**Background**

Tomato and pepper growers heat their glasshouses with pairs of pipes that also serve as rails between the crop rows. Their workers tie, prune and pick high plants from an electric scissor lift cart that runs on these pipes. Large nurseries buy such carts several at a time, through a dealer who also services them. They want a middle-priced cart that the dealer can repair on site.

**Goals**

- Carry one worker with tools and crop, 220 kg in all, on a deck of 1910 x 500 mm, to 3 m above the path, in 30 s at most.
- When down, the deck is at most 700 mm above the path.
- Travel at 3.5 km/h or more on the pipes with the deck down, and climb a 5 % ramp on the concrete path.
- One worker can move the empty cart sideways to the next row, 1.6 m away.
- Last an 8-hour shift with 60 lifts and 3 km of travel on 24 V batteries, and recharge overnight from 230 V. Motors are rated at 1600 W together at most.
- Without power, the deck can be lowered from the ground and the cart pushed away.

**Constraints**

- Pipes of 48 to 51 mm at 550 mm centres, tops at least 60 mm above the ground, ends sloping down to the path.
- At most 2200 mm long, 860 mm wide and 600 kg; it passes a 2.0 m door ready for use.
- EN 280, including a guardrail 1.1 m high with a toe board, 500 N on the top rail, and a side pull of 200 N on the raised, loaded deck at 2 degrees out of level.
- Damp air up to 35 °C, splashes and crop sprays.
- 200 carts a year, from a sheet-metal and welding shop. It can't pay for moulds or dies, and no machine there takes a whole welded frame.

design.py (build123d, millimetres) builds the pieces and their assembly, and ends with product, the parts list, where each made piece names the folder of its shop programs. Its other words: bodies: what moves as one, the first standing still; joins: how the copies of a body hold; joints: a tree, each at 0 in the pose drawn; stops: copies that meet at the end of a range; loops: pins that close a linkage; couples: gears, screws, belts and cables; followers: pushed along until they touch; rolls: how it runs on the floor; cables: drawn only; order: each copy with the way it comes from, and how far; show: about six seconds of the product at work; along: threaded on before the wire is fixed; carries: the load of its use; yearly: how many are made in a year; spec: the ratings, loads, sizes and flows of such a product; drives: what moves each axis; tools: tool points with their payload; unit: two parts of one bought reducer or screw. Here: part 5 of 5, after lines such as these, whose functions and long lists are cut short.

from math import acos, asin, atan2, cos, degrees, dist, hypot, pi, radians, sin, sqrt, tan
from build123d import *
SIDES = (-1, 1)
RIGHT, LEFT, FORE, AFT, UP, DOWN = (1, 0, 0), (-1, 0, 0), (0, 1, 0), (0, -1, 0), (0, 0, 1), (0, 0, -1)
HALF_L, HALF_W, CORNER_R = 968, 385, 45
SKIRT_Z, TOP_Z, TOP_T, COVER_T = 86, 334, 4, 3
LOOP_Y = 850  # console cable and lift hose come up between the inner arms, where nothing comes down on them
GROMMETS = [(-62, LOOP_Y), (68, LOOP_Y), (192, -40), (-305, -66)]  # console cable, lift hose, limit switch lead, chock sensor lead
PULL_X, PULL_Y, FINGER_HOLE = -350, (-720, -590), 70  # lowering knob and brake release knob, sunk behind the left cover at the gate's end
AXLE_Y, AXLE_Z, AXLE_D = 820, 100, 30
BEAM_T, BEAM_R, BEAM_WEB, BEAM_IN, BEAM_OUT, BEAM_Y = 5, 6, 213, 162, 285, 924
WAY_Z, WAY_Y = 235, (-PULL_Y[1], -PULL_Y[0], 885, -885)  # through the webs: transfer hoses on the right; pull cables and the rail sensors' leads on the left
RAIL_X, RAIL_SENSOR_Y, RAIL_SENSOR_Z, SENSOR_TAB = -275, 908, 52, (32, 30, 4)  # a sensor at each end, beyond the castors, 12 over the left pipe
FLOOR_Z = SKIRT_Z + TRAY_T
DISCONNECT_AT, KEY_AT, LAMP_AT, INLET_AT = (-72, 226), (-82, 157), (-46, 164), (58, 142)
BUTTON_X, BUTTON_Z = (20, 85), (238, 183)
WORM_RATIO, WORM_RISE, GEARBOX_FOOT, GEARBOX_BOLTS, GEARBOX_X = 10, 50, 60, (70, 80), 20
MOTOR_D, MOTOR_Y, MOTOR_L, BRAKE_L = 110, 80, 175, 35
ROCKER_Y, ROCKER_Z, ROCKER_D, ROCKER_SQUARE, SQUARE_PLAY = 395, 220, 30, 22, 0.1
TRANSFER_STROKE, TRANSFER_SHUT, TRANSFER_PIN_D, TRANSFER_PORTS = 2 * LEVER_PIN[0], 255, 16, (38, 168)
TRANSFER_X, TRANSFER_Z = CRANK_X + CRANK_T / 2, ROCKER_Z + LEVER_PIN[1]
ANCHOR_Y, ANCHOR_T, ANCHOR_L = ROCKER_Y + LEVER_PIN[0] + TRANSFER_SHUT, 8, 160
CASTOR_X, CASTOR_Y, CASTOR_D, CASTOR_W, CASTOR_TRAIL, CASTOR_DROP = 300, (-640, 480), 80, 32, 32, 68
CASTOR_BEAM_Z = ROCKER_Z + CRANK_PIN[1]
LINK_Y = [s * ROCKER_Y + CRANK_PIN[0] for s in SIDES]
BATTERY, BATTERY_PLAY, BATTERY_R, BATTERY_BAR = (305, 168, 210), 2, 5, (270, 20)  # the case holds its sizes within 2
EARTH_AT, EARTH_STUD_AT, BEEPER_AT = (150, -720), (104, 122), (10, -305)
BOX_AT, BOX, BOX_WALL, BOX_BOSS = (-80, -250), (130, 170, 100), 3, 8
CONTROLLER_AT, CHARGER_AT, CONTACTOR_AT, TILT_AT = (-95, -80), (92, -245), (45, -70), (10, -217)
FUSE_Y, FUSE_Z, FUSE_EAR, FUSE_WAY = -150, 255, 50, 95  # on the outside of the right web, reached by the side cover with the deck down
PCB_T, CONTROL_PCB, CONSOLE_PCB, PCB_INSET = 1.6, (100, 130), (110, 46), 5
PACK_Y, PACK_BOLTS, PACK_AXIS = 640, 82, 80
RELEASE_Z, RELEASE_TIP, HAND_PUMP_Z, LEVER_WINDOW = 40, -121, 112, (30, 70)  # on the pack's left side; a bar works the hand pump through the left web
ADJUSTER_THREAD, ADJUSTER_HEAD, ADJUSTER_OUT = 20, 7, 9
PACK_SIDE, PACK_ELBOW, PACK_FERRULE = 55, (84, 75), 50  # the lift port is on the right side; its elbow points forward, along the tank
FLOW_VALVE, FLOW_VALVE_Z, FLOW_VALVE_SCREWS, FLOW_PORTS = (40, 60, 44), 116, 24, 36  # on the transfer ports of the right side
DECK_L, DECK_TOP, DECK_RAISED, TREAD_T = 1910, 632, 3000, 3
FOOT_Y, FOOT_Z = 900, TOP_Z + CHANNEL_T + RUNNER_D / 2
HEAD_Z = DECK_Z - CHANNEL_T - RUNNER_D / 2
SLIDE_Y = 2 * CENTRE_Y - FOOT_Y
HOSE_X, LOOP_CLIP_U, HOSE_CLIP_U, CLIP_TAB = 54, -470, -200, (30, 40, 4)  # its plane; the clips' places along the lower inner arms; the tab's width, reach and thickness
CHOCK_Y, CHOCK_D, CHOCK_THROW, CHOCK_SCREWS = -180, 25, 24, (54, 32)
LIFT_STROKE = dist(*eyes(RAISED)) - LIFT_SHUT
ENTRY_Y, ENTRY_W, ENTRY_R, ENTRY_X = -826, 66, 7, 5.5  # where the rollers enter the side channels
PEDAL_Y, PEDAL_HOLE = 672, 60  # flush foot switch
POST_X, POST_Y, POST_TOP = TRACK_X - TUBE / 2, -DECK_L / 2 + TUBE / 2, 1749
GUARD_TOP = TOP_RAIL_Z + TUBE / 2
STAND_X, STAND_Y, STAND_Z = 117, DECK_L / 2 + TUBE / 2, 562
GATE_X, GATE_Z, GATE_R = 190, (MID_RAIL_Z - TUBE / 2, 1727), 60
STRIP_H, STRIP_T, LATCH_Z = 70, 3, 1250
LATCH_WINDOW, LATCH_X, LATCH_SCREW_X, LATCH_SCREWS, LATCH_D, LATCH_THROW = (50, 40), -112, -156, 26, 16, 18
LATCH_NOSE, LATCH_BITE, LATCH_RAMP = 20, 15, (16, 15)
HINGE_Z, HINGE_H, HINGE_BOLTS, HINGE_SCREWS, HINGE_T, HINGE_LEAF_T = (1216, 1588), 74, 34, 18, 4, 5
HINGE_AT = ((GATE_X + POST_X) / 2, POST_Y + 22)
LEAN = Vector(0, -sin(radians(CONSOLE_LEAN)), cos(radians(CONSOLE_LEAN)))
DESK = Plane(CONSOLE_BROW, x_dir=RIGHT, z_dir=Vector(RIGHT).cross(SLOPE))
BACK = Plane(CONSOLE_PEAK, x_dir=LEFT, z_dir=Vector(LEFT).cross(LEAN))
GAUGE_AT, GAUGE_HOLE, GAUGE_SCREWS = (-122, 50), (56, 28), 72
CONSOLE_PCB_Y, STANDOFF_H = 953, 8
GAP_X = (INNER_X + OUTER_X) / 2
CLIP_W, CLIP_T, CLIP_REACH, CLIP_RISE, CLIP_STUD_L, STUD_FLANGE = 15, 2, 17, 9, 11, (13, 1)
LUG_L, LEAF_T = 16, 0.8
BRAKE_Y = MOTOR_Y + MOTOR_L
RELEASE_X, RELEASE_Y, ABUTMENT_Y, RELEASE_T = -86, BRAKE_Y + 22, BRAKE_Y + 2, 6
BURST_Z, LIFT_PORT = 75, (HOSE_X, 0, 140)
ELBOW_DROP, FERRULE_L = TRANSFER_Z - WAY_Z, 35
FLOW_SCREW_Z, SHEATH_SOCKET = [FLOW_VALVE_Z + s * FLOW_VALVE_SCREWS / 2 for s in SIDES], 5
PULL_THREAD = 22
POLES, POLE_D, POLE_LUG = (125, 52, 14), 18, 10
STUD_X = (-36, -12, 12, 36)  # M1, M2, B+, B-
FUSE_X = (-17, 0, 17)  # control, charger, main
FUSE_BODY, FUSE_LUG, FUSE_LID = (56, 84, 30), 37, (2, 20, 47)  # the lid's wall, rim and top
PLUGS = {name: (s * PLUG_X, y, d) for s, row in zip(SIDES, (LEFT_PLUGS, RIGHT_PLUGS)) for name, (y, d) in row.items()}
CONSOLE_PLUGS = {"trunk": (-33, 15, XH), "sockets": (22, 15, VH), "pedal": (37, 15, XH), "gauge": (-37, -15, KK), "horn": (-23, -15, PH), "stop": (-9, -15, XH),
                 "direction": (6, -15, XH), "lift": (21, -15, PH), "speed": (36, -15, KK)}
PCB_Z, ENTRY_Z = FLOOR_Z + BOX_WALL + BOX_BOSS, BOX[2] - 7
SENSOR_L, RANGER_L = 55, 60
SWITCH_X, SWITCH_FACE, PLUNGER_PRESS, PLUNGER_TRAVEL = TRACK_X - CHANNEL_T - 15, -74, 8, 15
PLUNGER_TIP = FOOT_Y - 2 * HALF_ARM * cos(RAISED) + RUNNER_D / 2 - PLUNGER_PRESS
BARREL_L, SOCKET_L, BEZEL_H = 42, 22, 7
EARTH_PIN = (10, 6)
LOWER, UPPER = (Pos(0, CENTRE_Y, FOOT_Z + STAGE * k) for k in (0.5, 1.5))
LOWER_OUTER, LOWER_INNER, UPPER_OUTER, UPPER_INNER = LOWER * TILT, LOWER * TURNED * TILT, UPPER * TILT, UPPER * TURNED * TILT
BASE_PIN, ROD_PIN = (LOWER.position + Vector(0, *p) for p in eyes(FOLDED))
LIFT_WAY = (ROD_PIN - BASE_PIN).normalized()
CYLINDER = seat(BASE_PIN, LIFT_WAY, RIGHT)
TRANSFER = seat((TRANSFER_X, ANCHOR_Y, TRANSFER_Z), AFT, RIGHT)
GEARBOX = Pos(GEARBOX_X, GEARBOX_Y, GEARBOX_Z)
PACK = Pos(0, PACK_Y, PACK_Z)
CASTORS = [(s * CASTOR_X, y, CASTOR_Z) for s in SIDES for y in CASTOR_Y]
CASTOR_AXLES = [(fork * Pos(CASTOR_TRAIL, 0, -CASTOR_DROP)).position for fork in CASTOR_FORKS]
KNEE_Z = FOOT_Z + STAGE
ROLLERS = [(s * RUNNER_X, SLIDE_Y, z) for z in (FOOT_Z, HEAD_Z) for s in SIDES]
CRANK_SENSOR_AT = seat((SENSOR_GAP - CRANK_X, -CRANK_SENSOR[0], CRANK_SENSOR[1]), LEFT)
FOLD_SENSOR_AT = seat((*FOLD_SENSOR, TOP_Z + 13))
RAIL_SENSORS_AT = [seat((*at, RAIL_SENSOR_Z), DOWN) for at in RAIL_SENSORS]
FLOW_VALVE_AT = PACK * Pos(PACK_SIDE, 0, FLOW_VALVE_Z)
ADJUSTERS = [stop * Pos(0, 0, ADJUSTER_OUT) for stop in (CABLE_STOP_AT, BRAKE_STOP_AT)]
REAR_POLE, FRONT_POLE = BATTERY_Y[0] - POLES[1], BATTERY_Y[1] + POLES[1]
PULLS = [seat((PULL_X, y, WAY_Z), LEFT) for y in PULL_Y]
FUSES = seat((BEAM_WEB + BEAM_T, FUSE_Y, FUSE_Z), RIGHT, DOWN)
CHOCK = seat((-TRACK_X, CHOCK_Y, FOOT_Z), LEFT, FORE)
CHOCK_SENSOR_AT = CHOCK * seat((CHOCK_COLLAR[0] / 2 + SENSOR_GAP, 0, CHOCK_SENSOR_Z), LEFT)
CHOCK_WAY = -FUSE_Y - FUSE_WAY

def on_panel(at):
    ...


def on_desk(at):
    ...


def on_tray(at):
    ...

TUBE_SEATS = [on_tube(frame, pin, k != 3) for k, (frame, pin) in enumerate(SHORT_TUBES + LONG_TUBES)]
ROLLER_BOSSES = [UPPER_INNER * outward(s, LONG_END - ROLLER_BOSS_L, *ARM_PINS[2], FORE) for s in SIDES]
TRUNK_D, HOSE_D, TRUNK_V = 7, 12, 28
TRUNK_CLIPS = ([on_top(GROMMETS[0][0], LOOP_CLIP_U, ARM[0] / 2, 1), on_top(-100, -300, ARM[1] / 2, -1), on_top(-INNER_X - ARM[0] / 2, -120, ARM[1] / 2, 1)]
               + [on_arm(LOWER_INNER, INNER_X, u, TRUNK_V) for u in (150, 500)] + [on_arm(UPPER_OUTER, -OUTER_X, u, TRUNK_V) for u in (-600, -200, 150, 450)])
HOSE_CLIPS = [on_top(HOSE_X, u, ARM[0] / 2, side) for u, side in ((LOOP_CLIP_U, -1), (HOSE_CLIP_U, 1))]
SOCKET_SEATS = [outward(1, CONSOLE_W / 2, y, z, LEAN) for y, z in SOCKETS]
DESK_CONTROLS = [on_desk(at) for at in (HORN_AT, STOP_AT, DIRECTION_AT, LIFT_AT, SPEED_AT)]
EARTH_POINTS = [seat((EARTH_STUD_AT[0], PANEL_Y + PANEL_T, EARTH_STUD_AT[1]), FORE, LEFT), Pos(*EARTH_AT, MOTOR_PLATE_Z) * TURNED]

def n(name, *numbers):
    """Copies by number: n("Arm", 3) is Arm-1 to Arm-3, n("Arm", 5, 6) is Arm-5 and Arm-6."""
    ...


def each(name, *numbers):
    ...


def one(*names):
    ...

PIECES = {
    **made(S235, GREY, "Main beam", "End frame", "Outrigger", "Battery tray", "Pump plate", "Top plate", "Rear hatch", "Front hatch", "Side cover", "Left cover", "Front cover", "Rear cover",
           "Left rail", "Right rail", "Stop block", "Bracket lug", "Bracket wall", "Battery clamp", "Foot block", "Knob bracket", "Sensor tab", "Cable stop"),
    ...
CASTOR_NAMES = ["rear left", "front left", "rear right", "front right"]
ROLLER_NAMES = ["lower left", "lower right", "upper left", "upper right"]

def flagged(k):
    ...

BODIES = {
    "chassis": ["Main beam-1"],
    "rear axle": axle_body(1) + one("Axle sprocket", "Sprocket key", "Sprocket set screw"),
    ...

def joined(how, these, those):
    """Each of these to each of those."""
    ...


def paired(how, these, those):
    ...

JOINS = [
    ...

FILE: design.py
    *paired("press", n("Tube cap", 6), ["Latch post-1", "Hinge post-1", "Middle rail-2", "Top rail-1", "Middle rail-4", "Top rail-2"]),
    *joined("weld", one("Gate bar", "Gate strip", "Gate stop") + n("Gate sleeve", 4), ["Gate hoop-1"]),
    *joined("glue", n("Console seal", 2), ["Console base-1"]),
    *joined("weld", one("Console side", "Socket side"), ["Console hood-1"]),
    *joined("press", n("Console clinch nut", 2) + n("Small clinch nut", 3, 4), ["Console hood-1"]),
    *joined("press", n("Standoff", 4) + n("Small clinch nut", 5, 6) + n("Console clinch nut", 3, 4), ["Console base-1"]),
]


def hinge(name, on, moves, at, axis=RIGHT, span=None, **more):
    return {"name": name, "type": "hinge", "on": on, "moves": moves, "at": list(at), "axis": list(axis), **({"range": span} if span else {}), **more}


def slide(name, on, moves, at, axis, stroke, **more):
    return {"name": name, "type": "slide", "on": on, "moves": moves, "at": list(at), "axis": list(axis), "range": [0, stroke], **more}


GATE_SWING = 91.8
JOINTS = [
    hinge("travel", "chassis", "rear axle", (0, -AXLE_Y, AXLE_Z)),
    hinge("front axle", "chassis", "front axle", (0, AXLE_Y, AXLE_Z)),
    hinge("gear output", "chassis", "gear output", GEARBOX.position),
    hinge("rotor", "chassis", "rotor", GEARBOX.position + Vector(0, 0, WORM_RISE), FORE),
    hinge("scissor foot", "chassis", "lower inner", (0, FOOT_Y, FOOT_Z), LEFT),
    hinge("lower centre", "lower inner", "lower outer", LOWER.position),
    hinge("rear knee", "lower inner", "upper outer", (0, SLIDE_Y, KNEE_Z)),
    hinge("upper centre", "upper outer", "upper inner", UPPER.position, LEFT),
    hinge("deck pin", "upper outer", "platform", (0, FOOT_Y, HEAD_Z), LEFT),
    hinge("cylinder eye", "lower outer", "lift barrel", BASE_PIN),
    slide("lift", "lift barrel", "lift rod", BASE_PIN, LIFT_WAY, round(LIFT_STROKE, 1)),
    *[hinge(f"{name} roller", frame, f"{name} roller", at) for name, frame, at in zip(ROLLER_NAMES, ["lower outer"] * 2 + ["upper inner"] * 2, ROLLERS)],
    slide("limit plunger", "chassis", "plunger", (SWITCH_X, PLUNGER_TIP, FOOT_Z), FORE, PLUNGER_TRAVEL),
    slide("chock", "chassis", "chock", CHOCK.position, RIGHT, CHOCK_THROW, after={"lift": round(LIFT_STROKE, 1)}, holds_by=["Chock bolt-1", "Chock case-1"]),
    hinge("front rocker", "chassis", "front rocker", (0, ROCKER_Y, ROCKER_Z)),
    hinge("rear rocker", "chassis", "rear rocker", (0, -ROCKER_Y, ROCKER_Z)),
    *[hinge(f"{side} link", "front rocker", f"{side} castor beam", (s * CASTOR_X, LINK_Y[1], CASTOR_BEAM_Z)) for s, side in zip(SIDES, ("left", "right"))],
    hinge("transfer eye", "chassis", "transfer barrel", TRANSFER.position),
    slide("transfer", "transfer barrel", "transfer rod", TRANSFER.position, AFT, round(TRANSFER_STROKE, 1)),
    *[hinge(f"{name} swivel", f"{name.split()[1]} castor beam", f"{name} fork", at, UP) for name, at in zip(CASTOR_NAMES, CASTORS)],
    *[hinge(f"{name} castor wheel", f"{name} fork", f"{name} castor wheel", at, FORE) for name, at in zip(CASTOR_NAMES, CASTOR_AXLES)],
    # A hand holds the gate open and the latch back; the springs inside the bought hinges and latch return them
    hinge("gate", "platform", "gate", (*HINGE_AT, HINGE_Z[0]), DOWN, [0, GATE_SWING], after={"latch": LATCH_THROW}, holds_by="hand"),
    slide("latch", "gate", "latch", (LATCH_X, POST_Y, LATCH_Z), RIGHT, LATCH_THROW),
]
LOOPS = [
    *[{"between": [track, f"{name} roller"], "type": "slot", "at": at, "axis": RIGHT, "along": FORE} for track, name, at in zip(["chassis"] * 2 + ["platform"] * 2, ROLLER_NAMES, ROLLERS)],
    {"between": ["lower outer", "upper inner"], "at": [0, FOOT_Y, KNEE_Z], "axis": RIGHT},
    {"between": ["lift rod", "upper inner"], "at": ROD_PIN, "axis": RIGHT},
    {"between": ["transfer rod", "front rocker"], "at": [TRANSFER_X, ANCHOR_Y - TRANSFER_SHUT, TRANSFER_Z], "axis": RIGHT},
    *[{"between": [f"{side} castor beam", "rear rocker"], "at": [s * CASTOR_X, LINK_Y[0], CASTOR_BEAM_Z], "axis": RIGHT} for s, side in zip(SIDES, ("left", "right"))],
]


def put(copies, way=None, travel=60, **more):
    return {"put": [copies] if isinstance(copies, str) else copies, **({"from": list(way), "travel": travel} if way else {}), **more}


def group(name, *steps):
    return {"group": name, "steps": list(steps)}


def either_side(left, right, travel=60):
    return [put(left, LEFT, travel), put(right, RIGHT, travel)]


def normal(frame):
    return Plane(frame).z_dir


def tube_fitting(copy, k):
    return put(copy, Plane(TUBE_SEATS[k]).x_dir, 20)


def axle_group(k):
    a, b = 2 * k - 1, 2 * k
    sprocket_steps = [put("Sprocket key-1", UP, 20), put("Axle sprocket-1", LEFT, 350), put("Sprocket set screw-1", DOWN, 30)] * (k == 1)
    steps = [put(f"Axle-{k}"), *sprocket_steps]
    for j, way in ((a, LEFT), (b, RIGHT)):
        steps += [put([f"Pillow block-{j}", f"Bearing insert-{j}"], way, 220), put(f"Bearing set screw-{j}", DOWN, 30), put(f"Wheel key-{j}", UP, 20), put(f"Rail roller-{j}", way, 140),
                  put([f"Floor wheel-{j}", f"Floor tyre-{j}"], way), put(f"End cap-{j}", way), put(f"End bolt, thread lock-{j}", way)]
    return [group(f"axle {k}", *steps), put(f"@axle {k}", DOWN, 130)]


def castor_group(k, way):
    a, b = 2 * k - 1, 2 * k
    castors = [put([f"Castor head-{j}", f"Castor fork-{j}", f"Castor wheel-{j}"], DOWN, 70) for j in (a, b)]
    return [group(f"castor beam {k}", put(f"Castor beam-{k}"), put(n("Link boss", a, b), way, 90), put(n("Castor sleeve", a, b), UP), *castors, put(n("Castor nut", a, b), UP, 30),
                  put(f"Beam cap-{a}", AFT), put(f"Beam cap-{b}", FORE)),
            put(f"@castor beam {k}", way, 200), put(n("Link pin", a, b), way, 110), put(n("Link circlip", a, b), -Vector(way), 10)]


def flag_pin_steps(pin, k, way, travel):
    flag, screw = flagged(k)
    return [group(f"pin {k}", put(pin), put(flag, way, 20)), put(f"@pin {k}", way, travel), put(screw, way)]


def clip_steps(clips, way, *numbers):
    return [put(each("Clip stud", *numbers), way, 20), put(clips, way, 20), put(each("Clip nut", *numbers), way, 20)]


def cover_steps(cover, way, straps, bolts):
    return [group(cover.lower(), put(f"{cover}-1"), put(straps, -Vector(way), 20), put(bolts, way, 20)), put(f"@{cover.lower()}", way)]


def controls(way, nuts, *units, length=BARREL_L):
    return [*[put(unit, way, 60) for unit in units], put(nuts, -Vector(way), length)]


# Each weldment is coated before anything is pressed, stuck or screwed to it; here they are built up in one go
ORDER = [
    put("Main beam-1"), group("tray", put("Battery tray-1"), put(n("Battery bar", 3), UP)), put("@tray", RIGHT), put("Main beam-2", RIGHT),
    put(n("Weld nut", 4), DOWN, 30), put(n("Anchor lug", 2), DOWN, 40), *either_side(each("Rocker boss", 1, 3) + ["Outrigger-1"], each("Rocker boss", 2, 4) + ["Outrigger-2"], 100),
    put(one("Motor plate", "Pump plate"), UP, 200), put("End frame-1", AFT, 160), put("End frame-2", FORE, 160),
    put(n("Foot block", 2), UP), put("Knob bracket-1", LEFT), put(n("Sensor tab", 2), DOWN), put("Cable stop-1", UP),
    *either_side(each("Rocker bush", 1, 3), each("Rocker bush", 2, 4)), *either_side(n("Beam grommet", 5), n("Beam grommet", 6, 9), 30),
    *[step for k in (2, 3) for step in (group(f"rail sensor {k}", put(f"Distance sensor-{k}"), put(f"Distance sensor nut-{2 * k}", UP, 30)), put(f"@rail sensor {k}", UP), put(f"Distance sensor nut-{2 * k - 1}", DOWN))],
    group("adjuster", put("Cable adjuster-1"), put("Adjuster nut-1", RIGHT, 20)), put("@adjuster", LEFT, 20),
    *axle_group(1), *axle_group(2), put(n("Pillow washer", 8), DOWN), put(n("Pillow bolt", 8), DOWN),
    put(each("Pillow nut", 6, 8), path=[[0, 0, 40], [0, -70, 0], [0, 0, 200]]), put(each("Pillow nut", 1, 2, 3, 4, 5, 7), UP, 240),
    group("brake adjuster", put("Cable adjuster-2"), put("Adjuster nut-2", FORE, 20)),
    group("gearmotor", put(one("Gearbox", "Gearbox output", "Drive motor", "Drive brake", "Drive rotor")), put("@brake adjuster", AFT, 20),
          put("Sprocket key-2", UP, 20), put("Motor sprocket-1", LEFT), put("Sprocket set screw-2", DOWN, 30)),
    put("@gearmotor", UP, 200), put(n("Gearbox washer", 4), DOWN), put(n("Gearbox bolt, thread lock", 4), DOWN),
    put("Chain-1", in_place="wound"),  # laid round the sprockets and closed by its connecting link
    group("chain guard", put("Chain guard-1"), *either_side("Guard cheek-1", "Guard hub cheek-1")), put("@chain guard", DOWN, 150), put(n("Guard screw", 2), DOWN),
    group("chain hood", put("Chain hood-1"), *either_side("Hood cheek-1", "Hood hub cheek-1")), put("@chain hood", UP, 230), put(n("Guard screw", 3, 4), UP, 180),
    group("crank sensor", put("Proximity sensor-1"), put("Sensor nut-1", RIGHT)), put("@crank sensor", RIGHT), put("Sensor nut-2", LEFT),
    put("Earth lock washer-2", UP), put("Earth lug-2", UP), put("Earth screw-1", UP),
    put(n("Rocker shaft", 2), RIGHT, 650), *either_side(each("Rocker shim", 1, 3), each("Rocker shim", 2, 4), 40), *either_side(each("Crank", 1, 3), ["Crank-2", "Bell crank-1"], 50),
    *either_side(each("End cap", 5, 7), each("End cap", 6, 8)), *either_side(each("End bolt, thread lock", 5, 7), each("End bolt, thread lock", 6, 8)),
    put(one("Transfer barrel", "Transfer rod"), path=[[0, 0, -40], [0, 60, 0], [170, 0, 0]]), put(n("Transfer pin", 2), RIGHT), put(n("Transfer circlip", 2), LEFT, 8),
    *castor_group(1, LEFT), *castor_group(2, RIGHT),
    group("pack", put("Oil tank-1"), put("Tank clip-1", AFT, 20), put("Power pack-1", path=[[0, -75, 0], [0, 0, 20], [0, -100, 0]]), put("Transfer flow valve-1", RIGHT), put(n("Flow valve screw", 2), RIGHT)),
    put("@pack", UP, 200), put(n("Pack bolt, thread lock", 2), DOWN),
    put(one("Lowering knob", "Brake knob"), LEFT), put(n("Knob nut", 2), RIGHT, 30), put("Fuse block-1", RIGHT), put(n("Fuse block screw", 2), RIGHT), put("Fuse lid-1", RIGHT, 40),
    put(one("Control box", "Charger", "Drive controller", "Contactor", "Tilt switch", "Horn"), UP, 260), put(n("Tray screw", 12), UP, 260),
    put("Control board-1", UP, 260), put(n("Board screw", 4), UP, 260), put("Control lid-1", UP, 200), put(n("Lid screw", 4), UP, 200),
    group("top plate", put("Top plate-1"), put(n("Top grommet", 4), UP, 30),
          group("fold sensor", put("Distance sensor-1"), put("Distance sensor nut-1", DOWN)), put("@fold sensor", DOWN), put("Distance sensor nut-2", UP)),
    put("@top plate", UP), put(n("Top bolt", 2), UP),
    put(n("Tie rod", 2), UP, 260), put(n("Battery pad", 4), UP, 260), put(n("Battery", 2), UP, 260), put(n("Pole boot", 4), UP),
    group("battery clamp", put("Battery clamp-1"), put(n("Battery pad", 5, 6), DOWN, 30)), put("@battery clamp", UP), put(n("Tie nut", 2), UP), put(one("Rear hatch", "Front hatch"), UP), put(n("Hatch screw", 8), UP),
    *[step for k in (1, 2) for step in (group(f"bracket {k}", put(f"Bracket foot-{k}"), put(f"Bracket lug-{k}", UP), put(f"Bracket wall-{k}", UP, 90)), put(f"@bracket {k}", UP))],
    put(n("Bracket bolt", 2) + n("Foot bolt", 2), UP, 100),
    group("scissor",
          group("lower outer", put("Arm-1"), put("Long cross tube-1", RIGHT, 120), put("Base beam-1", RIGHT), put("Arm-2", RIGHT, 90), *either_side(each("Pin boss", 1, 3) + ["Flag nut-1"], each("Pin boss", 2, 4) + each("Flag nut", 2, 5)),
                put(n("Base lug", 2), normal(LOWER_OUTER), 80), *either_side("Tube bush-7", "Tube bush-8"), put(n("Rest pad", 2), UP)),
          put("@lower outer"), put(one("Lift barrel", "Lift rod"), UP, 100), put("Eye pin-1", path=[[-96, 0, 0], [0, 0, 100]]), put("Eye circlip-1", RIGHT, 12),
          group("lower inner", put("Arm-4"), put(n("Short cross tube", 2) + ["Inner beam-1"], RIGHT, 80), put("Arm-3", RIGHT, 80), *either_side("Bush boss-2", "Bush boss-1"),
                put("Clip tab-1", LEFT, 20), put(n("Rest block", 4), normal(LOWER_INNER)), *clip_steps(n("Cable clip", 3) + n("Hose clip", 2), normal(LOWER_INNER), 1, 2, 3, 10, 11),
                *clip_steps(n("Cable clip", 4, 5), LEFT, 4, 5), put(n("Rest pad", 3, 6), normal(LOWER_INNER)),
                *either_side(each("Tube bush", 2, 4) + each("Centre bush", 2, 4), each("Tube bush", 1, 3) + each("Centre bush", 1, 3), 40),
                tube_fitting("Grease nipple-1", 0), tube_fitting("Grease nipple-2", 1), *either_side(each("Pivot shim", 2, 4, 14), each("Pivot shim", 1, 3, 13), 10)),
          put("@lower inner", UP, 280), *flag_pin_steps("Centre pin-1", 1, LEFT, 140), *flag_pin_steps("Centre pin-2", 2, RIGHT, 140),
          group("upper inner", put("Arm-6"), put(["Short cross tube-3"] + n("Inner beam", 2, 3), RIGHT, 130), put("Arm-5", RIGHT, 130),
                *either_side(["Bush boss-4", "Roller boss-2"], ["Bush boss-3", "Roller boss-1"]),
                put(n("Rod lug", 2), normal(UPPER_INNER), 80), *either_side(each("Tube bush", 6, 10) + each("Centre bush", 6, 8), each("Tube bush", 5, 9) + each("Centre bush", 5, 7), 40),
                tube_fitting("Grease nipple-3", 2), *either_side(each("Pivot shim", 6, 16), each("Pivot shim", 5, 15), 10)),
          put("@upper inner", UP, 200), *flag_pin_steps("Knee shaft-1", 5, RIGHT, 420), put("Knee circlip-1", LEFT, 12), put("Eye pin-2", LEFT, 100), put("Eye circlip-2", RIGHT, 12),
          group("upper outer", put("Top arm-1"), put("Long cross tube-2", RIGHT, 120), put("Top arm-2", RIGHT, 90), *either_side(each("Pin boss", 5, 7) + ["Flag nut-3"], each("Pin boss", 6, 8) + each("Flag nut", 4, 6)),
                *clip_steps(n("Cable clip", 6, 9), RIGHT, 6, 7, 8, 9), *either_side("Tube bush-11", "Tube bush-12"), tube_fitting("Grease nipple-4", 4), *either_side("Pivot shim-11", "Pivot shim-12", 10)),
          put("@upper outer", path=[[0, 70, 0], [0, 0, 200]]), *flag_pin_steps("Knee shaft-2", 6, RIGHT, 420), put("Knee circlip-2", LEFT, 12),
          *flag_pin_steps("Centre pin-3", 3, LEFT, 140), *flag_pin_steps("Centre pin-4", 4, RIGHT, 140),
          put(n("Roller shaft", 2), RIGHT, 500), tube_fitting("Shaft set screw-1", 3), put(n("Shaft set screw", 2, 3), Plane(ROLLER_BOSSES[0]).x_dir, 20),
          *either_side(each("Pivot shim", 7, 10), each("Pivot shim", 8, 9)), *either_side(each("Scissor roller", 1, 3), each("Scissor roller", 2, 4))),
    put("@scissor", UP, 120), *flag_pin_steps("Foot shaft-1", 7, RIGHT, 330),
    group("left rail", put("Left rail-1"), put("Stop block-1", RIGHT), put(n("Rail screw, thread lock", 2), LEFT), put(one("Chock case", "Chock bolt"), LEFT), put(n("Chock screw", 4), LEFT),
          group("chock sensor", put("Proximity sensor-2"), put("Sensor nut-3", FORE)), put("@chock sensor", FORE)),
    put("@left rail", LEFT),
    group("right rail", put("Right rail-1"), put("Stop block-2", LEFT), put(one("Limit switch", "Limit plunger"), LEFT), put(n("Rail screw, thread lock", 3, 6), RIGHT)), put("@right rail", RIGHT),
    put(n("Rail bolt", 4), UP, 100),
    group("deck", put("Left channel-1"), put(n("Post block", 2) + ["Deck lug-1"], RIGHT), put("Deck tie-1", RIGHT),
          group("right channel", put("Right channel-1"), put("Flag nut-7", LEFT), put(n("Post block", 3, 4) + ["Deck lug-2"], LEFT)), put("@right channel", RIGHT), put(n("Stringer", 5), UP),
          put("Rear plate-1", AFT), put("Front plate-1", FORE), put(n("Spigot", 4), UP), *either_side("Side toe board-1", "Side toe board-2"), put("Rear toe board-1", AFT)),
    put("@deck", path=[[0, SLIDE_Y - ENTRY_Y, 0], [0, 0, 120]]), *flag_pin_steps("Deck shaft-1", 8, RIGHT, 520),
    group("tread", put("Tread plate-1"), put("Foot switch-1", UP), put("Foot switch nut-1", DOWN)), put("@tread", UP, 130), put(n("Tread screw", 8), UP),
    group("guardrail", put("Cross rail-1"), *either_side("Middle rail-2", "Middle rail-4"), put(n("Middle post", 2), AFT), put(each("Middle rail", 1, 3), AFT), put(one("Latch post", "Hinge post"), AFT),
          put(n("Top rail", 2), UP), put("Console rail-1", UP), put(n("Rail stub", 2), FORE), put(n("Console post", 2), FORE), put("Front toe board-1", AFT), put(n("Gusset", 2), DOWN, 100),
          put("Console bar-1", UP), put(n("Post sleeve", 4), AFT), put(n("Post sleeve", 5, 8), FORE), put(n("Tube cap", 2), UP), put(n("Tube cap", 3, 6), FORE), put(n("Post liner", 2), DOWN)),
    put("@guardrail", UP, 130), put(n("Post screw", 2), RIGHT), put(n("Post screw", 3, 4), LEFT), put(n("Post bolt", 4), FORE),
    group("gate", put("Gate hoop-1"), put(one("Gate bar", "Gate strip"), AFT), put("Gate stop-1", FORE), put(n("Gate sleeve", 4), FORE)),
    put("@gate", UP, 665, turn={"at": [GATE_X, POST_Y, LATCH_Z], "axis": DOWN, "angle": 30}),
    *[put([f"Hinge plate-{k}", f"Hinge leaf-{k}"], UP, POST_TOP + HINGE_H - z) for k, z in enumerate(HINGE_Z, 1)], put(n("Hinge screw", 4), FORE),
    put(n("Hinge bolt", 4), AFT), put(n("Hinge nut", 4), FORE), put(one("Latch case", "Latch bolt"), path=[[70, 0, 0], [0, 60, 0]]), put(n("Latch screw, thread lock", 2), AFT),
    group("console",
          put("Console base-1"), put(n("Small clinch nut", 5, 6), -BACK.z_dir, 20), put(n("Console clinch nut", 3, 4), UP, 10), put(n("Standoff", 4), DOWN, 20),
          put(n("Cable gland", 2), UP, 12), put(n("Gland nut", 2), DOWN, 20), put("Console board-1", UP, 30), put(n("Board screw", 5, 8), UP, 20), put(n("Console seal", 2), UP, 20),
          group("hood", put("Console hood-1"), put(n("Console clinch nut", 2), UP, 15), put(n("Small clinch nut", 3, 4), -DESK.z_dir, 15), *either_side("Console side-1", "Socket side-1"),
                *controls(RIGHT, n("Panel nut", 12, 13), n("Socket", 2), length=SOCKET_L),
                *controls(DESK.z_dir, n("Panel nut", 7, 11), "Battery gauge-1", ["Yellow button-3", "Yellow cap-3"], one("Emergency stop button", "Emergency stop head"),
                          one("Direction switch", "Direction knob"), one("Lift switch", "Lift lever"), one("Speed potentiometer", "Speed knob")),
                put(n("Small screw, nylon patch", 3, 4), DESK.z_dir, 20)),
          put("@hood", LEAN, 160), put(n("Small screw, nylon patch", 5, 6), BACK.z_dir, 20)),
    put("@console", UP), put(n("Console screw", 4), DOWN),
    *cover_steps("Left cover", LEFT, n("Cover strap", 2), each("Cover bolt", 2, 8)), *cover_steps("Side cover", RIGHT, n("Cover strap", 3, 4), each("Cover bolt", 15, 21)),
    group("rear cover",
          put("Lower panel-1"), put(n("Panel clinch nut", 4) + n("Small clinch nut", 2), FORE, 15),
          put("Earth stud-1", AFT), put("Earth lock washer-1", FORE), put("Earth lug-1", FORE), put("Earth nut-1", FORE),
          *controls(AFT, n("Panel nut", 6), *[[f"{body}-{k}", f"{cap}-{k}"] for body, cap in (("Up button", "Green cap"), ("Yellow button", "Yellow cap")) for k in (1, 2)],
                    one("Key switch", "Main key"), one("Lamp", "Charging inlet")),
          put(n("Small screw, nylon patch", 2), AFT), put("Inlet boot-1", FORE, 40), put("Boot tie-1", FORE, 40), put("Inlet cap-1", AFT, 20),
          put("Emergency disconnect-1", FORE), put("Panel nut-14", AFT), put("Emergency stop knob-1", AFT), put("Rear cover-1", AFT, 100), put(n("Panel screw", 4), AFT)),
    put("@rear cover", AFT, 130), put("Front cover-1", FORE, 100),
    *either_side(one("Cover bolt") + n("Cover bolt", 3, 7) + n("Cover bolt", 9, 13), ["Cover bolt-14"] + n("Cover bolt", 16, 20) + n("Cover bolt", 22, 26)),
]


def run(body, radius, *corners):
    """A cable's way on one body, from corner to corner. Each bend has that radius, or what its legs leave."""
    points = [Vector(c) for c in corners]
    legs = [b - a for a, b in zip(points, points[1:])]
    ways = [leg.normalized() for leg in legs]
    halves = [0] + [tan(radians(a.get_angle(b)) / 2) for a, b in zip(ways, ways[1:])] + [0]
    marks = [(points[0], ways[0])]
    for k in range(1, len(legs)):
        reach = halves[k] * min(radius, *[(legs[j].length - 1) / (halves[j] + halves[j + 1] + 1e-9) for j in (k - 1, k)])
        marks += [(points[k] - ways[k - 1] * reach, ways[k - 1]), (points[k] + ways[k] * reach, ways[k])] if reach > 0.5 else [(points[k], ways[k])]
    return [[body, [round(v, 2) for v in p], [round(v, 4) for v in way]] for p, way in marks + [(points[-1], ways[-1])]]


def cable(d, colour, *runs, bend=4):
    """bend: its radius, in diameters."""
    return {"d": d, "finish": f"{colour} rubber", "through": [mark for body, *corners in runs for mark in run(body, bend * d, *corners)]}


def wire(d, colour, *corners, bend=4):
    return cable(d, colour, ("chassis", *corners), bend=bend)


def spot(place, *point):
    return (place * Pos(*point)).position


def over(point, z):
    return Vector(point.X, point.Y, z)


def plug(name, x, z=None, dy=0):
    """From a plug of the control board up to its grommet and out as far as x, and from there up or down to z."""
    pad = Vector(BOX_AT[0] + PLUGS[name][0], BOX_AT[1] + PLUGS[name][1] + dy, PCB_Z + PCB_T)
    return [*rising(pad, LEAD_Z), Vector(x, pad.Y, LEAD_Z), *([Vector(x, pad.Y, z)] if z else [])]


def from_fuse(stud, side, x, dy=0, dz=0):
    """From a stud of the fuse block out through its slot in the lid, round and in through the web as far as x."""
    y = FUSE_Y + side * FUSE_WAY + dy
    return [stud, stud + (0, side * 14, 0), Vector(stud.X, y, FUSE_Z + dz + (stud.Z - FUSE_Z - dz) / 3), Vector(BEAM_WEB + BEAM_T, y, FUSE_Z + dz), Vector(x, y, FUSE_Z + dz)]


def rising(point, z):
    return point, over(point, z)


def falling(point, z):
    return over(point, z), point


def from_control(where, dx=0, dz=0, out=30):
    """From the back of a control on the lower panel."""
    return spot(on_panel(where), dx, dz, -BARREL_L), spot(on_panel(where), dx, dz, -BARREL_L - out)


def from_console(place, name, cores, depth=BARREL_L, z=GUARD_TOP + 26):
    """Single wires from the back of a control to the pins of its plug on the console board."""
    pins = [(k - (cores - 1) / 2) * CONSOLE_PLUGS[name][2] for k in range(cores)]
    bends = [spot(place, dx, 0, -depth - 12) for dx in pins]
    return [cable(1.6, colour, ("platform", spot(place, dx, 0, -depth), bend, over(bend, z + 12), *console_plug(name, z + dx, dx))) for dx, bend, colour in zip(pins, bends, ("red", "black", "blue", "brown"))]


def console_plug(name, z, dx=0):
    return falling(Vector(CONSOLE_PLUGS[name][0] + dx, CONSOLE_PCB_Y + CONSOLE_PLUGS[name][1], GUARD_TOP + STANDOFF_H + PCB_T), z)


def in_clips(clips):
    return [spot(clip, 0, CLIP_REACH, CLIP_RISE) for clip in clips]


def through(clip, straight=25):
    """A straight piece in a clip of the lower inner frame, from the front to the rear."""
    return [in_clips([clip])[0] + Plane(LOWER_INNER).y_dir * s * straight for s in SIDES]


def round_knee(angle, r=44):
    return (-GAP_X, SLIDE_Y + r * cos(radians(angle)), KNEE_Z + r * sin(radians(angle)))


def foot_loop(clip, crown):
    """The rear half of a loop at the scissor's foot, from its crown down into its first clip."""
    return crown, crown + (0, -45, 0), *through(clip, 45)


POLE_X, POLE_Z, POLE_R = POLES[0], FLOOR_Z + BATTERY[2] + POLE_LUG, POLE_D / 2
M1, M2, B_PLUS, B_MINUS = (spot(on_tray(CONTROLLER_AT), x, 30, 56) for x in STUD_X)
BRAKE_PLUG, SIGNAL_PLUG = (spot(on_tray(CONTROLLER_AT), x, -35, 54) for x in (-8, 8))
SWITCHED, UNSWITCHED = (spot(on_tray(CONTACTOR_AT), x, 12, 78) for x in (-13, 13))
CONTROL_OUT, CHARGE_IN, FUSE_OUT = (spot(FUSES, x, -35, FUSE_LUG) for x in FUSE_X)
FUSE_IN = spot(FUSES, FUSE_X[2], 35, FUSE_LUG)
DISCONNECT_OUT, DISCONNECT_IN = (spot(on_panel(DISCONNECT_AT), x, 0, -80) for x in (-15, 15))
AUX_OUT, AUX_IN = (spot(on_panel(DISCONNECT_AT), x, -23, -70) for x in (-24, -15))
TERMINALS = [spot(GEARBOX, 64, BRAKE_Y - 10, WORM_RISE + z) for z in (-10, 10)]
CHARGER_REAR, CHARGER_FRONT = (CHARGER_AT[1] + s * 90 for s in SIDES)
PANEL_LUG, FRAME_LUG = (spot(place, 0, LUG_L, 3) for place in EARTH_POINTS)
INLET_BACK = spot(on_panel(INLET_AT), 0, 0, -28)
FERRULES = [spot(TRANSFER, 0, -ELBOW_DROP, z - FERRULE_L) for z in TRANSFER_PORTS]
BRAKE_LEVER = spot(GEARBOX, RELEASE_X, RELEASE_Y, WORM_RISE)
LEFT_WAY, RIGHT_WAY, PULL_WAY, POST_WAY, LEAD_Z = -190, 182, -160, STAND_X + 6.5, FLOOR_Z + ENTRY_Z
TRUNK_HOLE, HOSE_HOLE, LIMIT_HOLE, CHOCK_HOLE = (Vector(*p, TOP_Z) for p in GROMMETS)
LOOP_CROWN = (740, 470)  # y and z of the foot loops' highest point, with the deck down
HOSE_CROWN = (-50, 508)  # and of the hose's arch from its last clip to the cylinder
HOSE_START = spot(PACK, PACK_ELBOW[0], PACK_FERRULE, PACK_ELBOW[1])
SHEATH_ENDS = [spot(adjuster, 0, 0, ADJUSTER_HEAD - SHEATH_SOCKET) for adjuster in ADJUSTERS]

# Supply: two 12 V 100 Ah batteries in series give 24 V.
#   Power rail, 24 V 125 A, 16 mm2: battery - main fuse - emergency disconnect - contactor - drive controller and pump relay.
#   Control rail, 24 V 3 A, fused at 4 A: control fuse - key switch - auxiliary contact of the emergency disconnect - control board, which makes 3.3 V for its
#   logic and feeds the console board through the trunk. So the disconnect stops lowering too.
#   Stop rail, 24 V 2.5 A: control rail - trunk - first contact of the emergency stop button - trunk - control board.
#   Coil rail, 24 V 2.5 A: stop rail - high-side switch of the control board. That switch is on only while a second loop is closed: the charger's interlock contact - trunk -
#   second contact of the emergency stop button - trunk - the controller's arming output. The coil rail feeds the contactor's coil, the pump relay, all valves and the drive
#   controller's enable, so either contact cuts all three drives, and so does the mains plug; the brake then falls in and the check and counterbalance valves hold both cylinders.
#   The controller reads back the stop rail, the coil rail and the lowering valve's switch, and disarms if one of them disagrees.
#   Charging: 230 V 2 A from the inlet to the charger, 24 V 15 A from there through a fuse of 20 A to the fuse block's bus bar.
# Travel motor (45 A, 90 A peak) and its brake (1 A): drive controller, by M1, M2 and the brake lead; the controller takes its orders by CAN on the drive lead,
#   and doesn't drive while the brake's release switch, on the brake lead, is open.
# Pump motor (70 A): its starter relay. Relay, lowering valve and transfer valve (0.9 A each): low-side switches of the control board, by the pack lead.
# Contactor (0.5 A) and horn (0.1 A): low-side switches of the control board. Tilt switch, limit switch, four panel buttons, and the fold, crank, chock and both rail sensors:
#   inputs of the control board. The rail sensors share one plug, and so do the crank and chock sensors.
# Foot switch, horn button, direction and lift switches, speed potentiometer: inputs of the console board, which reports by CAN on the trunk.
# Without power: the two knobs at the rear of the left side lower the deck and free the brake, and the hand pump raises the deck off the hatches.
# The boards' firmware is no part of this design. Its duties follow EN 280:
#   It stops the lift at the limit switch. At the tilt switch it stops lifting and, unless the scissor is folded, travel: at 2 degrees the loaded deck at 3 m bears a side pull of 320 N.
#   It allows 4 km/h only when folded: 176 rpm while both rail sensors see the pipe, else 106. With the deck raised it allows 0.7 m/s: 111 rpm on the pipes, else 66.
#   It holds back driving and lifting until the castors are up. It lets the castors down only when the scissor is folded and both rail sensors, which stand beyond the castors, report
#   no pipe; a sensor under 4 mA (a broken lead) counts as a pipe. The castors can always be raised.
#   While the chock is off its catch it takes no lift command from the console and doesn't drive; the lower panel still raises the deck, to free the bolt.
#   It sounds the horn while the deck comes down. The fold sensor measures the last 400 mm: there the deck stops, waits 3 s for a fresh command, and closes at a quarter of the flow
CABLES = [
    wire(8, "black", (-POLE_X, REAR_POLE + POLE_R, POLE_Z), (-POLE_X, FRONT_POLE - POLE_R, POLE_Z)),
    wire(8, "red", (POLE_X, REAR_POLE - POLE_R, POLE_Z), (POLE_X, FUSE_Y + FUSE_WAY, POLE_Z), *from_fuse(FUSE_IN, 1, 160)[::-1]),
    wire(8, "red", *from_fuse(FUSE_OUT, -1, 137, 0, -3.5), (137, -560, FUSE_Z), (137, -660, DISCONNECT_IN.Z), (137, -815, DISCONNECT_IN.Z), DISCONNECT_IN + (0, 41, 0), DISCONNECT_IN),
    wire(8, "red", DISCONNECT_OUT, DISCONNECT_OUT + (0, 96, 0), (DISCONNECT_OUT.X, -660, 262), (DISCONNECT_OUT.X, -400, 262), (UNSWITCHED.X, -330, 262), *falling(UNSWITCHED, 262)),
    wire(8, "red", *rising(SWITCHED, 205), (B_MINUS.X + 20, -78, 205), *falling(B_PLUS, 205)),
    wire(8, "red", SWITCHED + (0, 5, -6), (SWITCHED.X, -16, 161), (RIGHT_WAY, -16, 190), (RIGHT_WAY, 410, 190), spot(PACK, 82, -185, PACK_AXIS), spot(PACK, 82, -132, PACK_AXIS)),
    wire(8, "black", (POLE_X + POLE_R, FRONT_POLE + 4.2, POLE_Z), (RIGHT_WAY, FRONT_POLE + 4.2, POLE_Z), (RIGHT_WAY, 405, POLE_Z), spot(PACK, 30, -235, PACK_AXIS + 30), spot(PACK, 30, -200, PACK_AXIS + 30)),
    wire(8, "black", (POLE_X + POLE_R, FRONT_POLE - 4.2, POLE_Z), (RIGHT_WAY, FRONT_POLE - 4.2, POLE_Z), (RIGHT_WAY, 230, 235), (RIGHT_WAY, -16, 235), (0, -16, 235), *falling(B_MINUS, 235)),
    *[wire(7, colour, *rising(stud, z), (stud.X, -100, z), (end.X, -100, z), (end.X, -330, z), end + (0, 60, 0), end) for colour, stud, z, end in zip(("blue", "brown"), (M2, M1), (280, 295), TERMINALS)],
    wire(4, "grey", *rising(BRAKE_PLUG, 245), (56, BRAKE_PLUG.Y, 245), spot(GEARBOX, 36, BRAKE_Y + BRAKE_L, 31)),
    wire(5, "grey", *plug("drive", 14), (14, -145, LEAD_Z), *falling(SIGNAL_PLUG, LEAD_Z)),
    wire(5, "grey", *plug("contactor", CONTACTOR_AT[0]), *falling(spot(on_tray(CONTACTOR_AT), 0, -18, 66), LEAD_Z)),
    wire(4, "grey", *plug("horn", BEEPER_AT[0] + 11, FLOOR_Z + 34)),
    wire(4, "grey", *plug("tilt", TILT_AT[0], FLOOR_Z + 28)),
    wire(4, "grey", *plug("charger", CHARGER_AT[0] - 37.5, FLOOR_Z + 58)),
    wire(5, "grey", *plug("limit", LIMIT_HOLE.X + 3), over(LIMIT_HOLE, LEAD_Z) + (3, 0, 0), over(LIMIT_HOLE, FOOT_Z) + (3, 0, 0), (SWITCH_X - 15, LIMIT_HOLE.Y, FOOT_Z)),
    wire(7, "grey", *plug("pack", 168), (168, -90, 212), (168, 60, 212), (168, 180, 262), (168, 430, 262), spot(PACK, 168, 18, 160), spot(PACK, 55, 18, 160)),
    wire(5, "grey", spot(PACK, -15, -28, 155), spot(PACK, -15, -50, 155), spot(PACK, -85, -50, 155), spot(PACK, -85, -50, RELEASE_Z), spot(PACK, -85, -18, RELEASE_Z)),
    wire(4, "grey", spot(PACK, 45, -28, 160), spot(PACK, 45, -60, 160), spot(PACK, 76, -100, 160), spot(PACK, 76, -100, PACK_AXIS + 22)),
    wire(3, "red", *from_fuse(CONTROL_OUT, -1, 190, -3, 4.5), (190, -365, 188), (-90, -365, 188), (-110, -480, 180), (-110, -800, 180), *from_control(KEY_AT, -5, -4)[::-1]),
    wire(3, "red", *from_control(KEY_AT, -5, 4, 48), AUX_IN + (0, 20, 0), AUX_IN),
    wire(3, "red", AUX_OUT, AUX_OUT + (0, 40, 0), (-118, -780, 188), (-118, -470, 188), (-176, -400, LEAD_Z + 4), *plug("supply", -176, dy=-2)[::-1]),
    wire(3, "black", B_MINUS + (0, -6, -5), B_MINUS + (0, -30, -5), (B_MINUS.X, -120, 212), (B_MINUS.X, -150, 212), (-168, -150, 212), *plug("supply", -168, 212, 2)[::-1]),
    wire(5, "grey", *plug("panel", -180, 270), (-180, -835, 270), (-20, -835, 270), *from_control((BUTTON_X[0], BUTTON_Z[0]), -3, 0, 44)[::-1]),
    *[wire(4, "grey", *from_control(a, *turn), *from_control(b, *[-v for v in turn])[::-1]) for a, b, turn in
      [((BUTTON_X[0], BUTTON_Z[0]), (BUTTON_X[1], BUTTON_Z[0]), (5, 0)), ((BUTTON_X[1], BUTTON_Z[0]), (BUTTON_X[1], BUTTON_Z[1]), (0, -5)), ((BUTTON_X[1], BUTTON_Z[1]), (BUTTON_X[0], BUTTON_Z[1]), (-5, 0))]],
    wire(4, "grey", *plug("crank and chock", -168, dy=-2.1), (-168, -345, LEAD_Z), (-168, -400, 168), (-168, -440, 168), spot(CRANK_SENSOR_AT, 0, 0, -SENSOR_L - 19.5), spot(CRANK_SENSOR_AT, 0, 0, -SENSOR_L)),
    wire(4, "grey", *plug("fold", -175, 255), (-175, 480, 255), (-175, 590, 210), (-175, 720, 210), *falling(spot(FOLD_SENSOR_AT, 0, 0, -RANGER_L), 210)),
    wire(4, "grey", *plug("crank and chock", -168, WAY_Z, 2.1), (-168, -80, WAY_Z), (-190, -10, WAY_Z), (-190, CHOCK_WAY, FUSE_Z), (CHOCK_HOLE.X, CHOCK_WAY, FUSE_Z), over(CHOCK_HOLE, FUSE_Z),
         over(CHOCK_HOLE, FOOT_Z), spot(CHOCK_SENSOR_AT, 0, 0, -SENSOR_L - 15), spot(CHOCK_SENSOR_AT, 0, 0, -SENSOR_L)),
    *[wire(4, "grey", *plug("rails", -192, 290, 2.1 * k), (-192, k * 700, 290), (-192, k * WAY_Y[2], WAY_Z), (RAIL_X, k * WAY_Y[2], WAY_Z), *falling(spot(at, 0, 0, -RANGER_L), 180)) for k, at in zip(SIDES, RAIL_SENSORS_AT)],
    wire(7, "black", INLET_BACK, INLET_BACK + (0, 48, 0), (115, -810, 170), (115, -440, 170), (115, -385, 130), (115, CHARGER_REAR, 130)),
    wire(3, "green", *[INLET_BACK + (EARTH_PIN[0], y, EARTH_PIN[1]) for y in (0, 28)], over(PANEL_LUG, 152) + (0, 48, 0), *falling(PANEL_LUG, 152)),
    wire(3, "green", *rising(PANEL_LUG, 156), over(PANEL_LUG, 156) + (0, 60, 0), FRAME_LUG + (0, -60, 12), FRAME_LUG + (0, -20, 0), FRAME_LUG),
    wire(4, "grey", (55, CHARGER_REAR, 130), (55, -380, 130), (90, -450, 172), (90, -810, 172), *from_control(LAMP_AT)[::-1]),
    wire(4, "red", (120, CHARGER_FRONT, 135), (120, -125, 135), (120, -125, 235), *from_fuse(CHARGE_IN, -1, 185, 3.5, 3.5)[::-1]),
    wire(4, "black", (50, CHARGER_FRONT, 135), (50, -130, 139), (-10, -130, 139), (-10, B_MINUS.Y, 139), B_MINUS + (6, 0, -6)),
    # Trunk to the console: seven cores in a polyurethane sheath, with a loop at the foot, the rear knee and the deck pin.
    # It is laid into the open clips and grommets; its crimped contacts pass the post and the gland, and then snap into their housing.
    cable(TRUNK_D, "black",
          ("chassis", *plug("console", LEFT_WAY, 275), (LEFT_WAY, 480, 275), (LEFT_WAY, 590, 208), (LEFT_WAY, 800, 208), (-110, LOOP_Y, 245), over(TRUNK_HOLE, 300), over(TRUNK_HOLE, TOP_Z + 4)),
          ("lower inner", *foot_loop(TRUNK_CLIPS[0], Vector(TRUNK_HOLE.X, *LOOP_CROWN)), *[p for clip in TRUNK_CLIPS[1:5] for p in through(clip)], (-GAP_X, -480, 481), (-GAP_X, -640, 440), round_knee(242, 50), round_knee(210)),
          ("upper outer", round_knee(112), (-GAP_X, -715, 536), (-GAP_X, -620, 532.5), *in_clips(TRUNK_CLIPS[5:]), (-GAP_X, 600, 593), (-GAP_X, 750, 556), (-GAP_X, 790, 553)),
          ("platform", (3 - GAP_X, 925, 531), (-POST_WAY, STAND_Y, 531), (-POST_WAY, STAND_Y, 660), (-STAND_X, STAND_Y, 740), (-STAND_X, STAND_Y, GUARD_TOP + 54), *console_plug("trunk", GUARD_TOP + 54))),
    cable(5, "black", ("platform", (0, PEDAL_Y + PEDAL_HOLE / 2 - 0.5, 615), (0, 800, 621), (30, 934, 621), (30, 934, 590), (POST_WAY, 934, 570), (POST_WAY, 934, 535), (POST_WAY, STAND_Y, 535), (POST_WAY, STAND_Y, 660),
                       (STAND_X, STAND_Y, 740), (STAND_X, STAND_Y, GUARD_TOP + 48), *console_plug("pedal", GUARD_TOP + 48))),
    *from_console(on_desk(GAUGE_AT), "gauge", 2, 28),
    *[core for place, name, cores in zip(DESK_CONTROLS, ("horn", "stop", "direction", "lift", "speed"), (2, 4, 3, 3, 3)) for core in from_console(place, name, cores)],
    *[core for place in SOCKET_SEATS for core in from_console(place, "sockets", 2, SOCKET_L, GUARD_TOP + 42)],
    # Pull cables from the two knobs to the lowering valve's and the brake's hand release. Each sheath ends in its adjuster, and only the wire goes on to the release pin or the lever.
    wire(5, "black", spot(PULLS[0], 0, 0, -PULL_THREAD), (PULL_WAY, PULL_Y[0], WAY_Z), (PULL_WAY, -640, 197), (PULL_WAY, 430, 197), spot(PACK, -204, -90, RELEASE_Z), spot(PACK, -204, 0, RELEASE_Z), SHEATH_ENDS[0], bend=9),
    {**wire(1.5, "grey", SHEATH_ENDS[0], spot(PACK, RELEASE_TIP, 0, RELEASE_Z)), "finish": "steel"},
    wire(5, "black", spot(PULLS[1], 0, 0, -PULL_THREAD), (BRAKE_LEVER.X, PULL_Y[1], WAY_Z), BRAKE_LEVER - (0, 60, 0), SHEATH_ENDS[1], bend=9),
    {**wire(1.5, "grey", SHEATH_ENDS[1], BRAKE_LEVER), "finish": "steel"},
    # Hydraulic hoses, 250 bar, bought with their ends crimped on: these pass the plates' holes of 26 before the slit grommets go in
    # The lift hose is DN6, least bend radius 75. It has 390 free from the grommet to its first clip and 725 from the second to the cylinder; at any height it bends to 100 or more.
    cable(HOSE_D, "black",
          ("chassis", HOSE_START, over(Vector(HOSE_START.X, LOOP_Y), HOSE_START.Z), HOSE_HOLE),
          ("lower inner", *foot_loop(HOSE_CLIPS[0], Vector(HOSE_X + 2, *LOOP_CROWN)), *through(HOSE_CLIPS[1], CLIP_W / 2)),
          ("lift barrel", (HOSE_X, HOSE_CROWN[0] + 1, HOSE_CROWN[1]), (HOSE_X, *HOSE_CROWN)), ("lift barrel", spot(CYLINDER, *LIFT_PORT) + LIFT_WAY, spot(CYLINDER, *LIFT_PORT)), bend=9),
    *[cable(8, "black", ("chassis", spot(FLOW_VALVE_AT, FLOW_VALVE[0] + 8, dy, 0), spot(FLOW_VALVE_AT, FLOW_VALVE[0] + 38, dy, 0), (180, y, WAY_Z), (BEAM_WEB + 8, y, WAY_Z)), ("transfer barrel", end + (0, 4, 0), end))
      for end, y, dy in zip(FERRULES, WAY_Y[1::-1], (FLOW_PORTS / 2, -FLOW_PORTS / 2))],
]

CASTORS_DOWN = 21

product = {
    "name": "Greenhouse pipe-rail scissor lift trolley",
    "yearly": 200,
    "pieces": PIECES,
    "bodies": BODIES,
    "joins": JOINS,
    "joints": JOINTS,
    "loops": LOOPS,
    "stops": [{"joint": "gate", "at": 0, "between": ["Gate stop-1", "Latch post-1"]}, {"joint": "gate", "at": GATE_SWING, "between": ["Gate hoop-1", "Middle rail-3"]},
              *[{"joint": "latch", "at": at, "between": ["Latch bolt-1", "Latch case-1"]} for at in (0, LATCH_THROW)],
              *[{"joint": "chock", "at": at, "between": ["Chock bolt-1", "Chock case-1"]} for at in (0, CHOCK_THROW)]],
    "couples": [{"follows": "gear output", "drive": "travel", "between": ["Motor sprocket-1", "Axle sprocket-1"], "belt": "Chain-1"},
                {"follows": "rotor", "drive": "gear output", "ratio": WORM_RATIO, "between": ["Drive rotor-1", "Gearbox output-1"], "unit": True}],
    "followers": [{"joint": "limit plunger", "between": ["Limit plunger-1", "Scissor roller-2"], "toward": -1}],
    "rolls": {"along": FORE, "wheels": [["travel", "Floor tyre-1"], ["travel", "Floor tyre-2"], ["front axle", "Floor tyre-3"], ["front axle", "Floor tyre-4"]], "driven_by": "travel"},
    # Travel: 3.8 N m x 10 x 0.86 x 17/15 x 0.97 at 176 rpm, which is 4 km/h on the rail rollers. Cylinders: bore area x 160 bar, and x 180 bar at the relief valve.
    # The lift's speed is the mean of a stroke: at 160 bar the pump motor slows to 21 mm/s. The cylinders' brakes are their check and counterbalance valves
    # The transfer cylinder's regulators give it 1.2 L/min on 804 mm2 out and 0.8 on 550 in: 25 and 24 mm/s.
    "drives": [{"joint": "travel", "by": ["Drive motor-1", "Drive rotor-1"], "rated": 36, "peak": 80, "speed": 1058, "brake": True},
               {"joint": "lift", "by": ["Lift barrel-1", "Lift rod-1"], "rated": 31400, "peak": 35300, "speed": 35, "brake": True},
               {"joint": "transfer", "by": ["Transfer barrel-1", "Transfer rod-1"], "rated": 12800, "peak": 14400, "speed": 25, "brake": True}],
    "tools": [{"on": "Tread plate-1", "at": [0, 0, DECK_TOP], "payload_kg": 220}],
    "carries": [{"on": ["Tread plate-1"], "newtons": 2160}],
    "cables": CABLES,
    "order": ORDER,
    "show": [{"move": {"latch": LATCH_THROW}, "seconds": 0.2}, {"move": {"gate": 85}, "seconds": 0.6}, {"move": {"gate": 4, "latch": 0}, "seconds": 0.6},
             {"move": {"gate": 1.5, "latch": LATCH_BITE + 1}, "seconds": 0.1}, {"move": {"gate": 0}, "seconds": 0.1}, {"move": {"latch": 0}, "seconds": 0.1},
             {"move": {"travel": -480}, "seconds": 1.2}, {"move": {"lift": round(LIFT_STROKE, 1)}, "seconds": 2}, {"move": {"travel": -700}, "seconds": 1}, {"move": {"lift": 0}, "seconds": 1.5},
             {"move": {"transfer": CASTORS_DOWN}, "seconds": 0.6}, {"move": {"transfer": 0}, "seconds": 0.5}],
    "spec": {"size": [2 * HALF_L, 2 * HALF_W, None], "grams": 534000, "volts": 24, "watts": 1600, "run_hours": 8,
             "loads": [{"on": "Top rail-1", "newtons": 500, "way": LEFT}]},  # EN 280
}
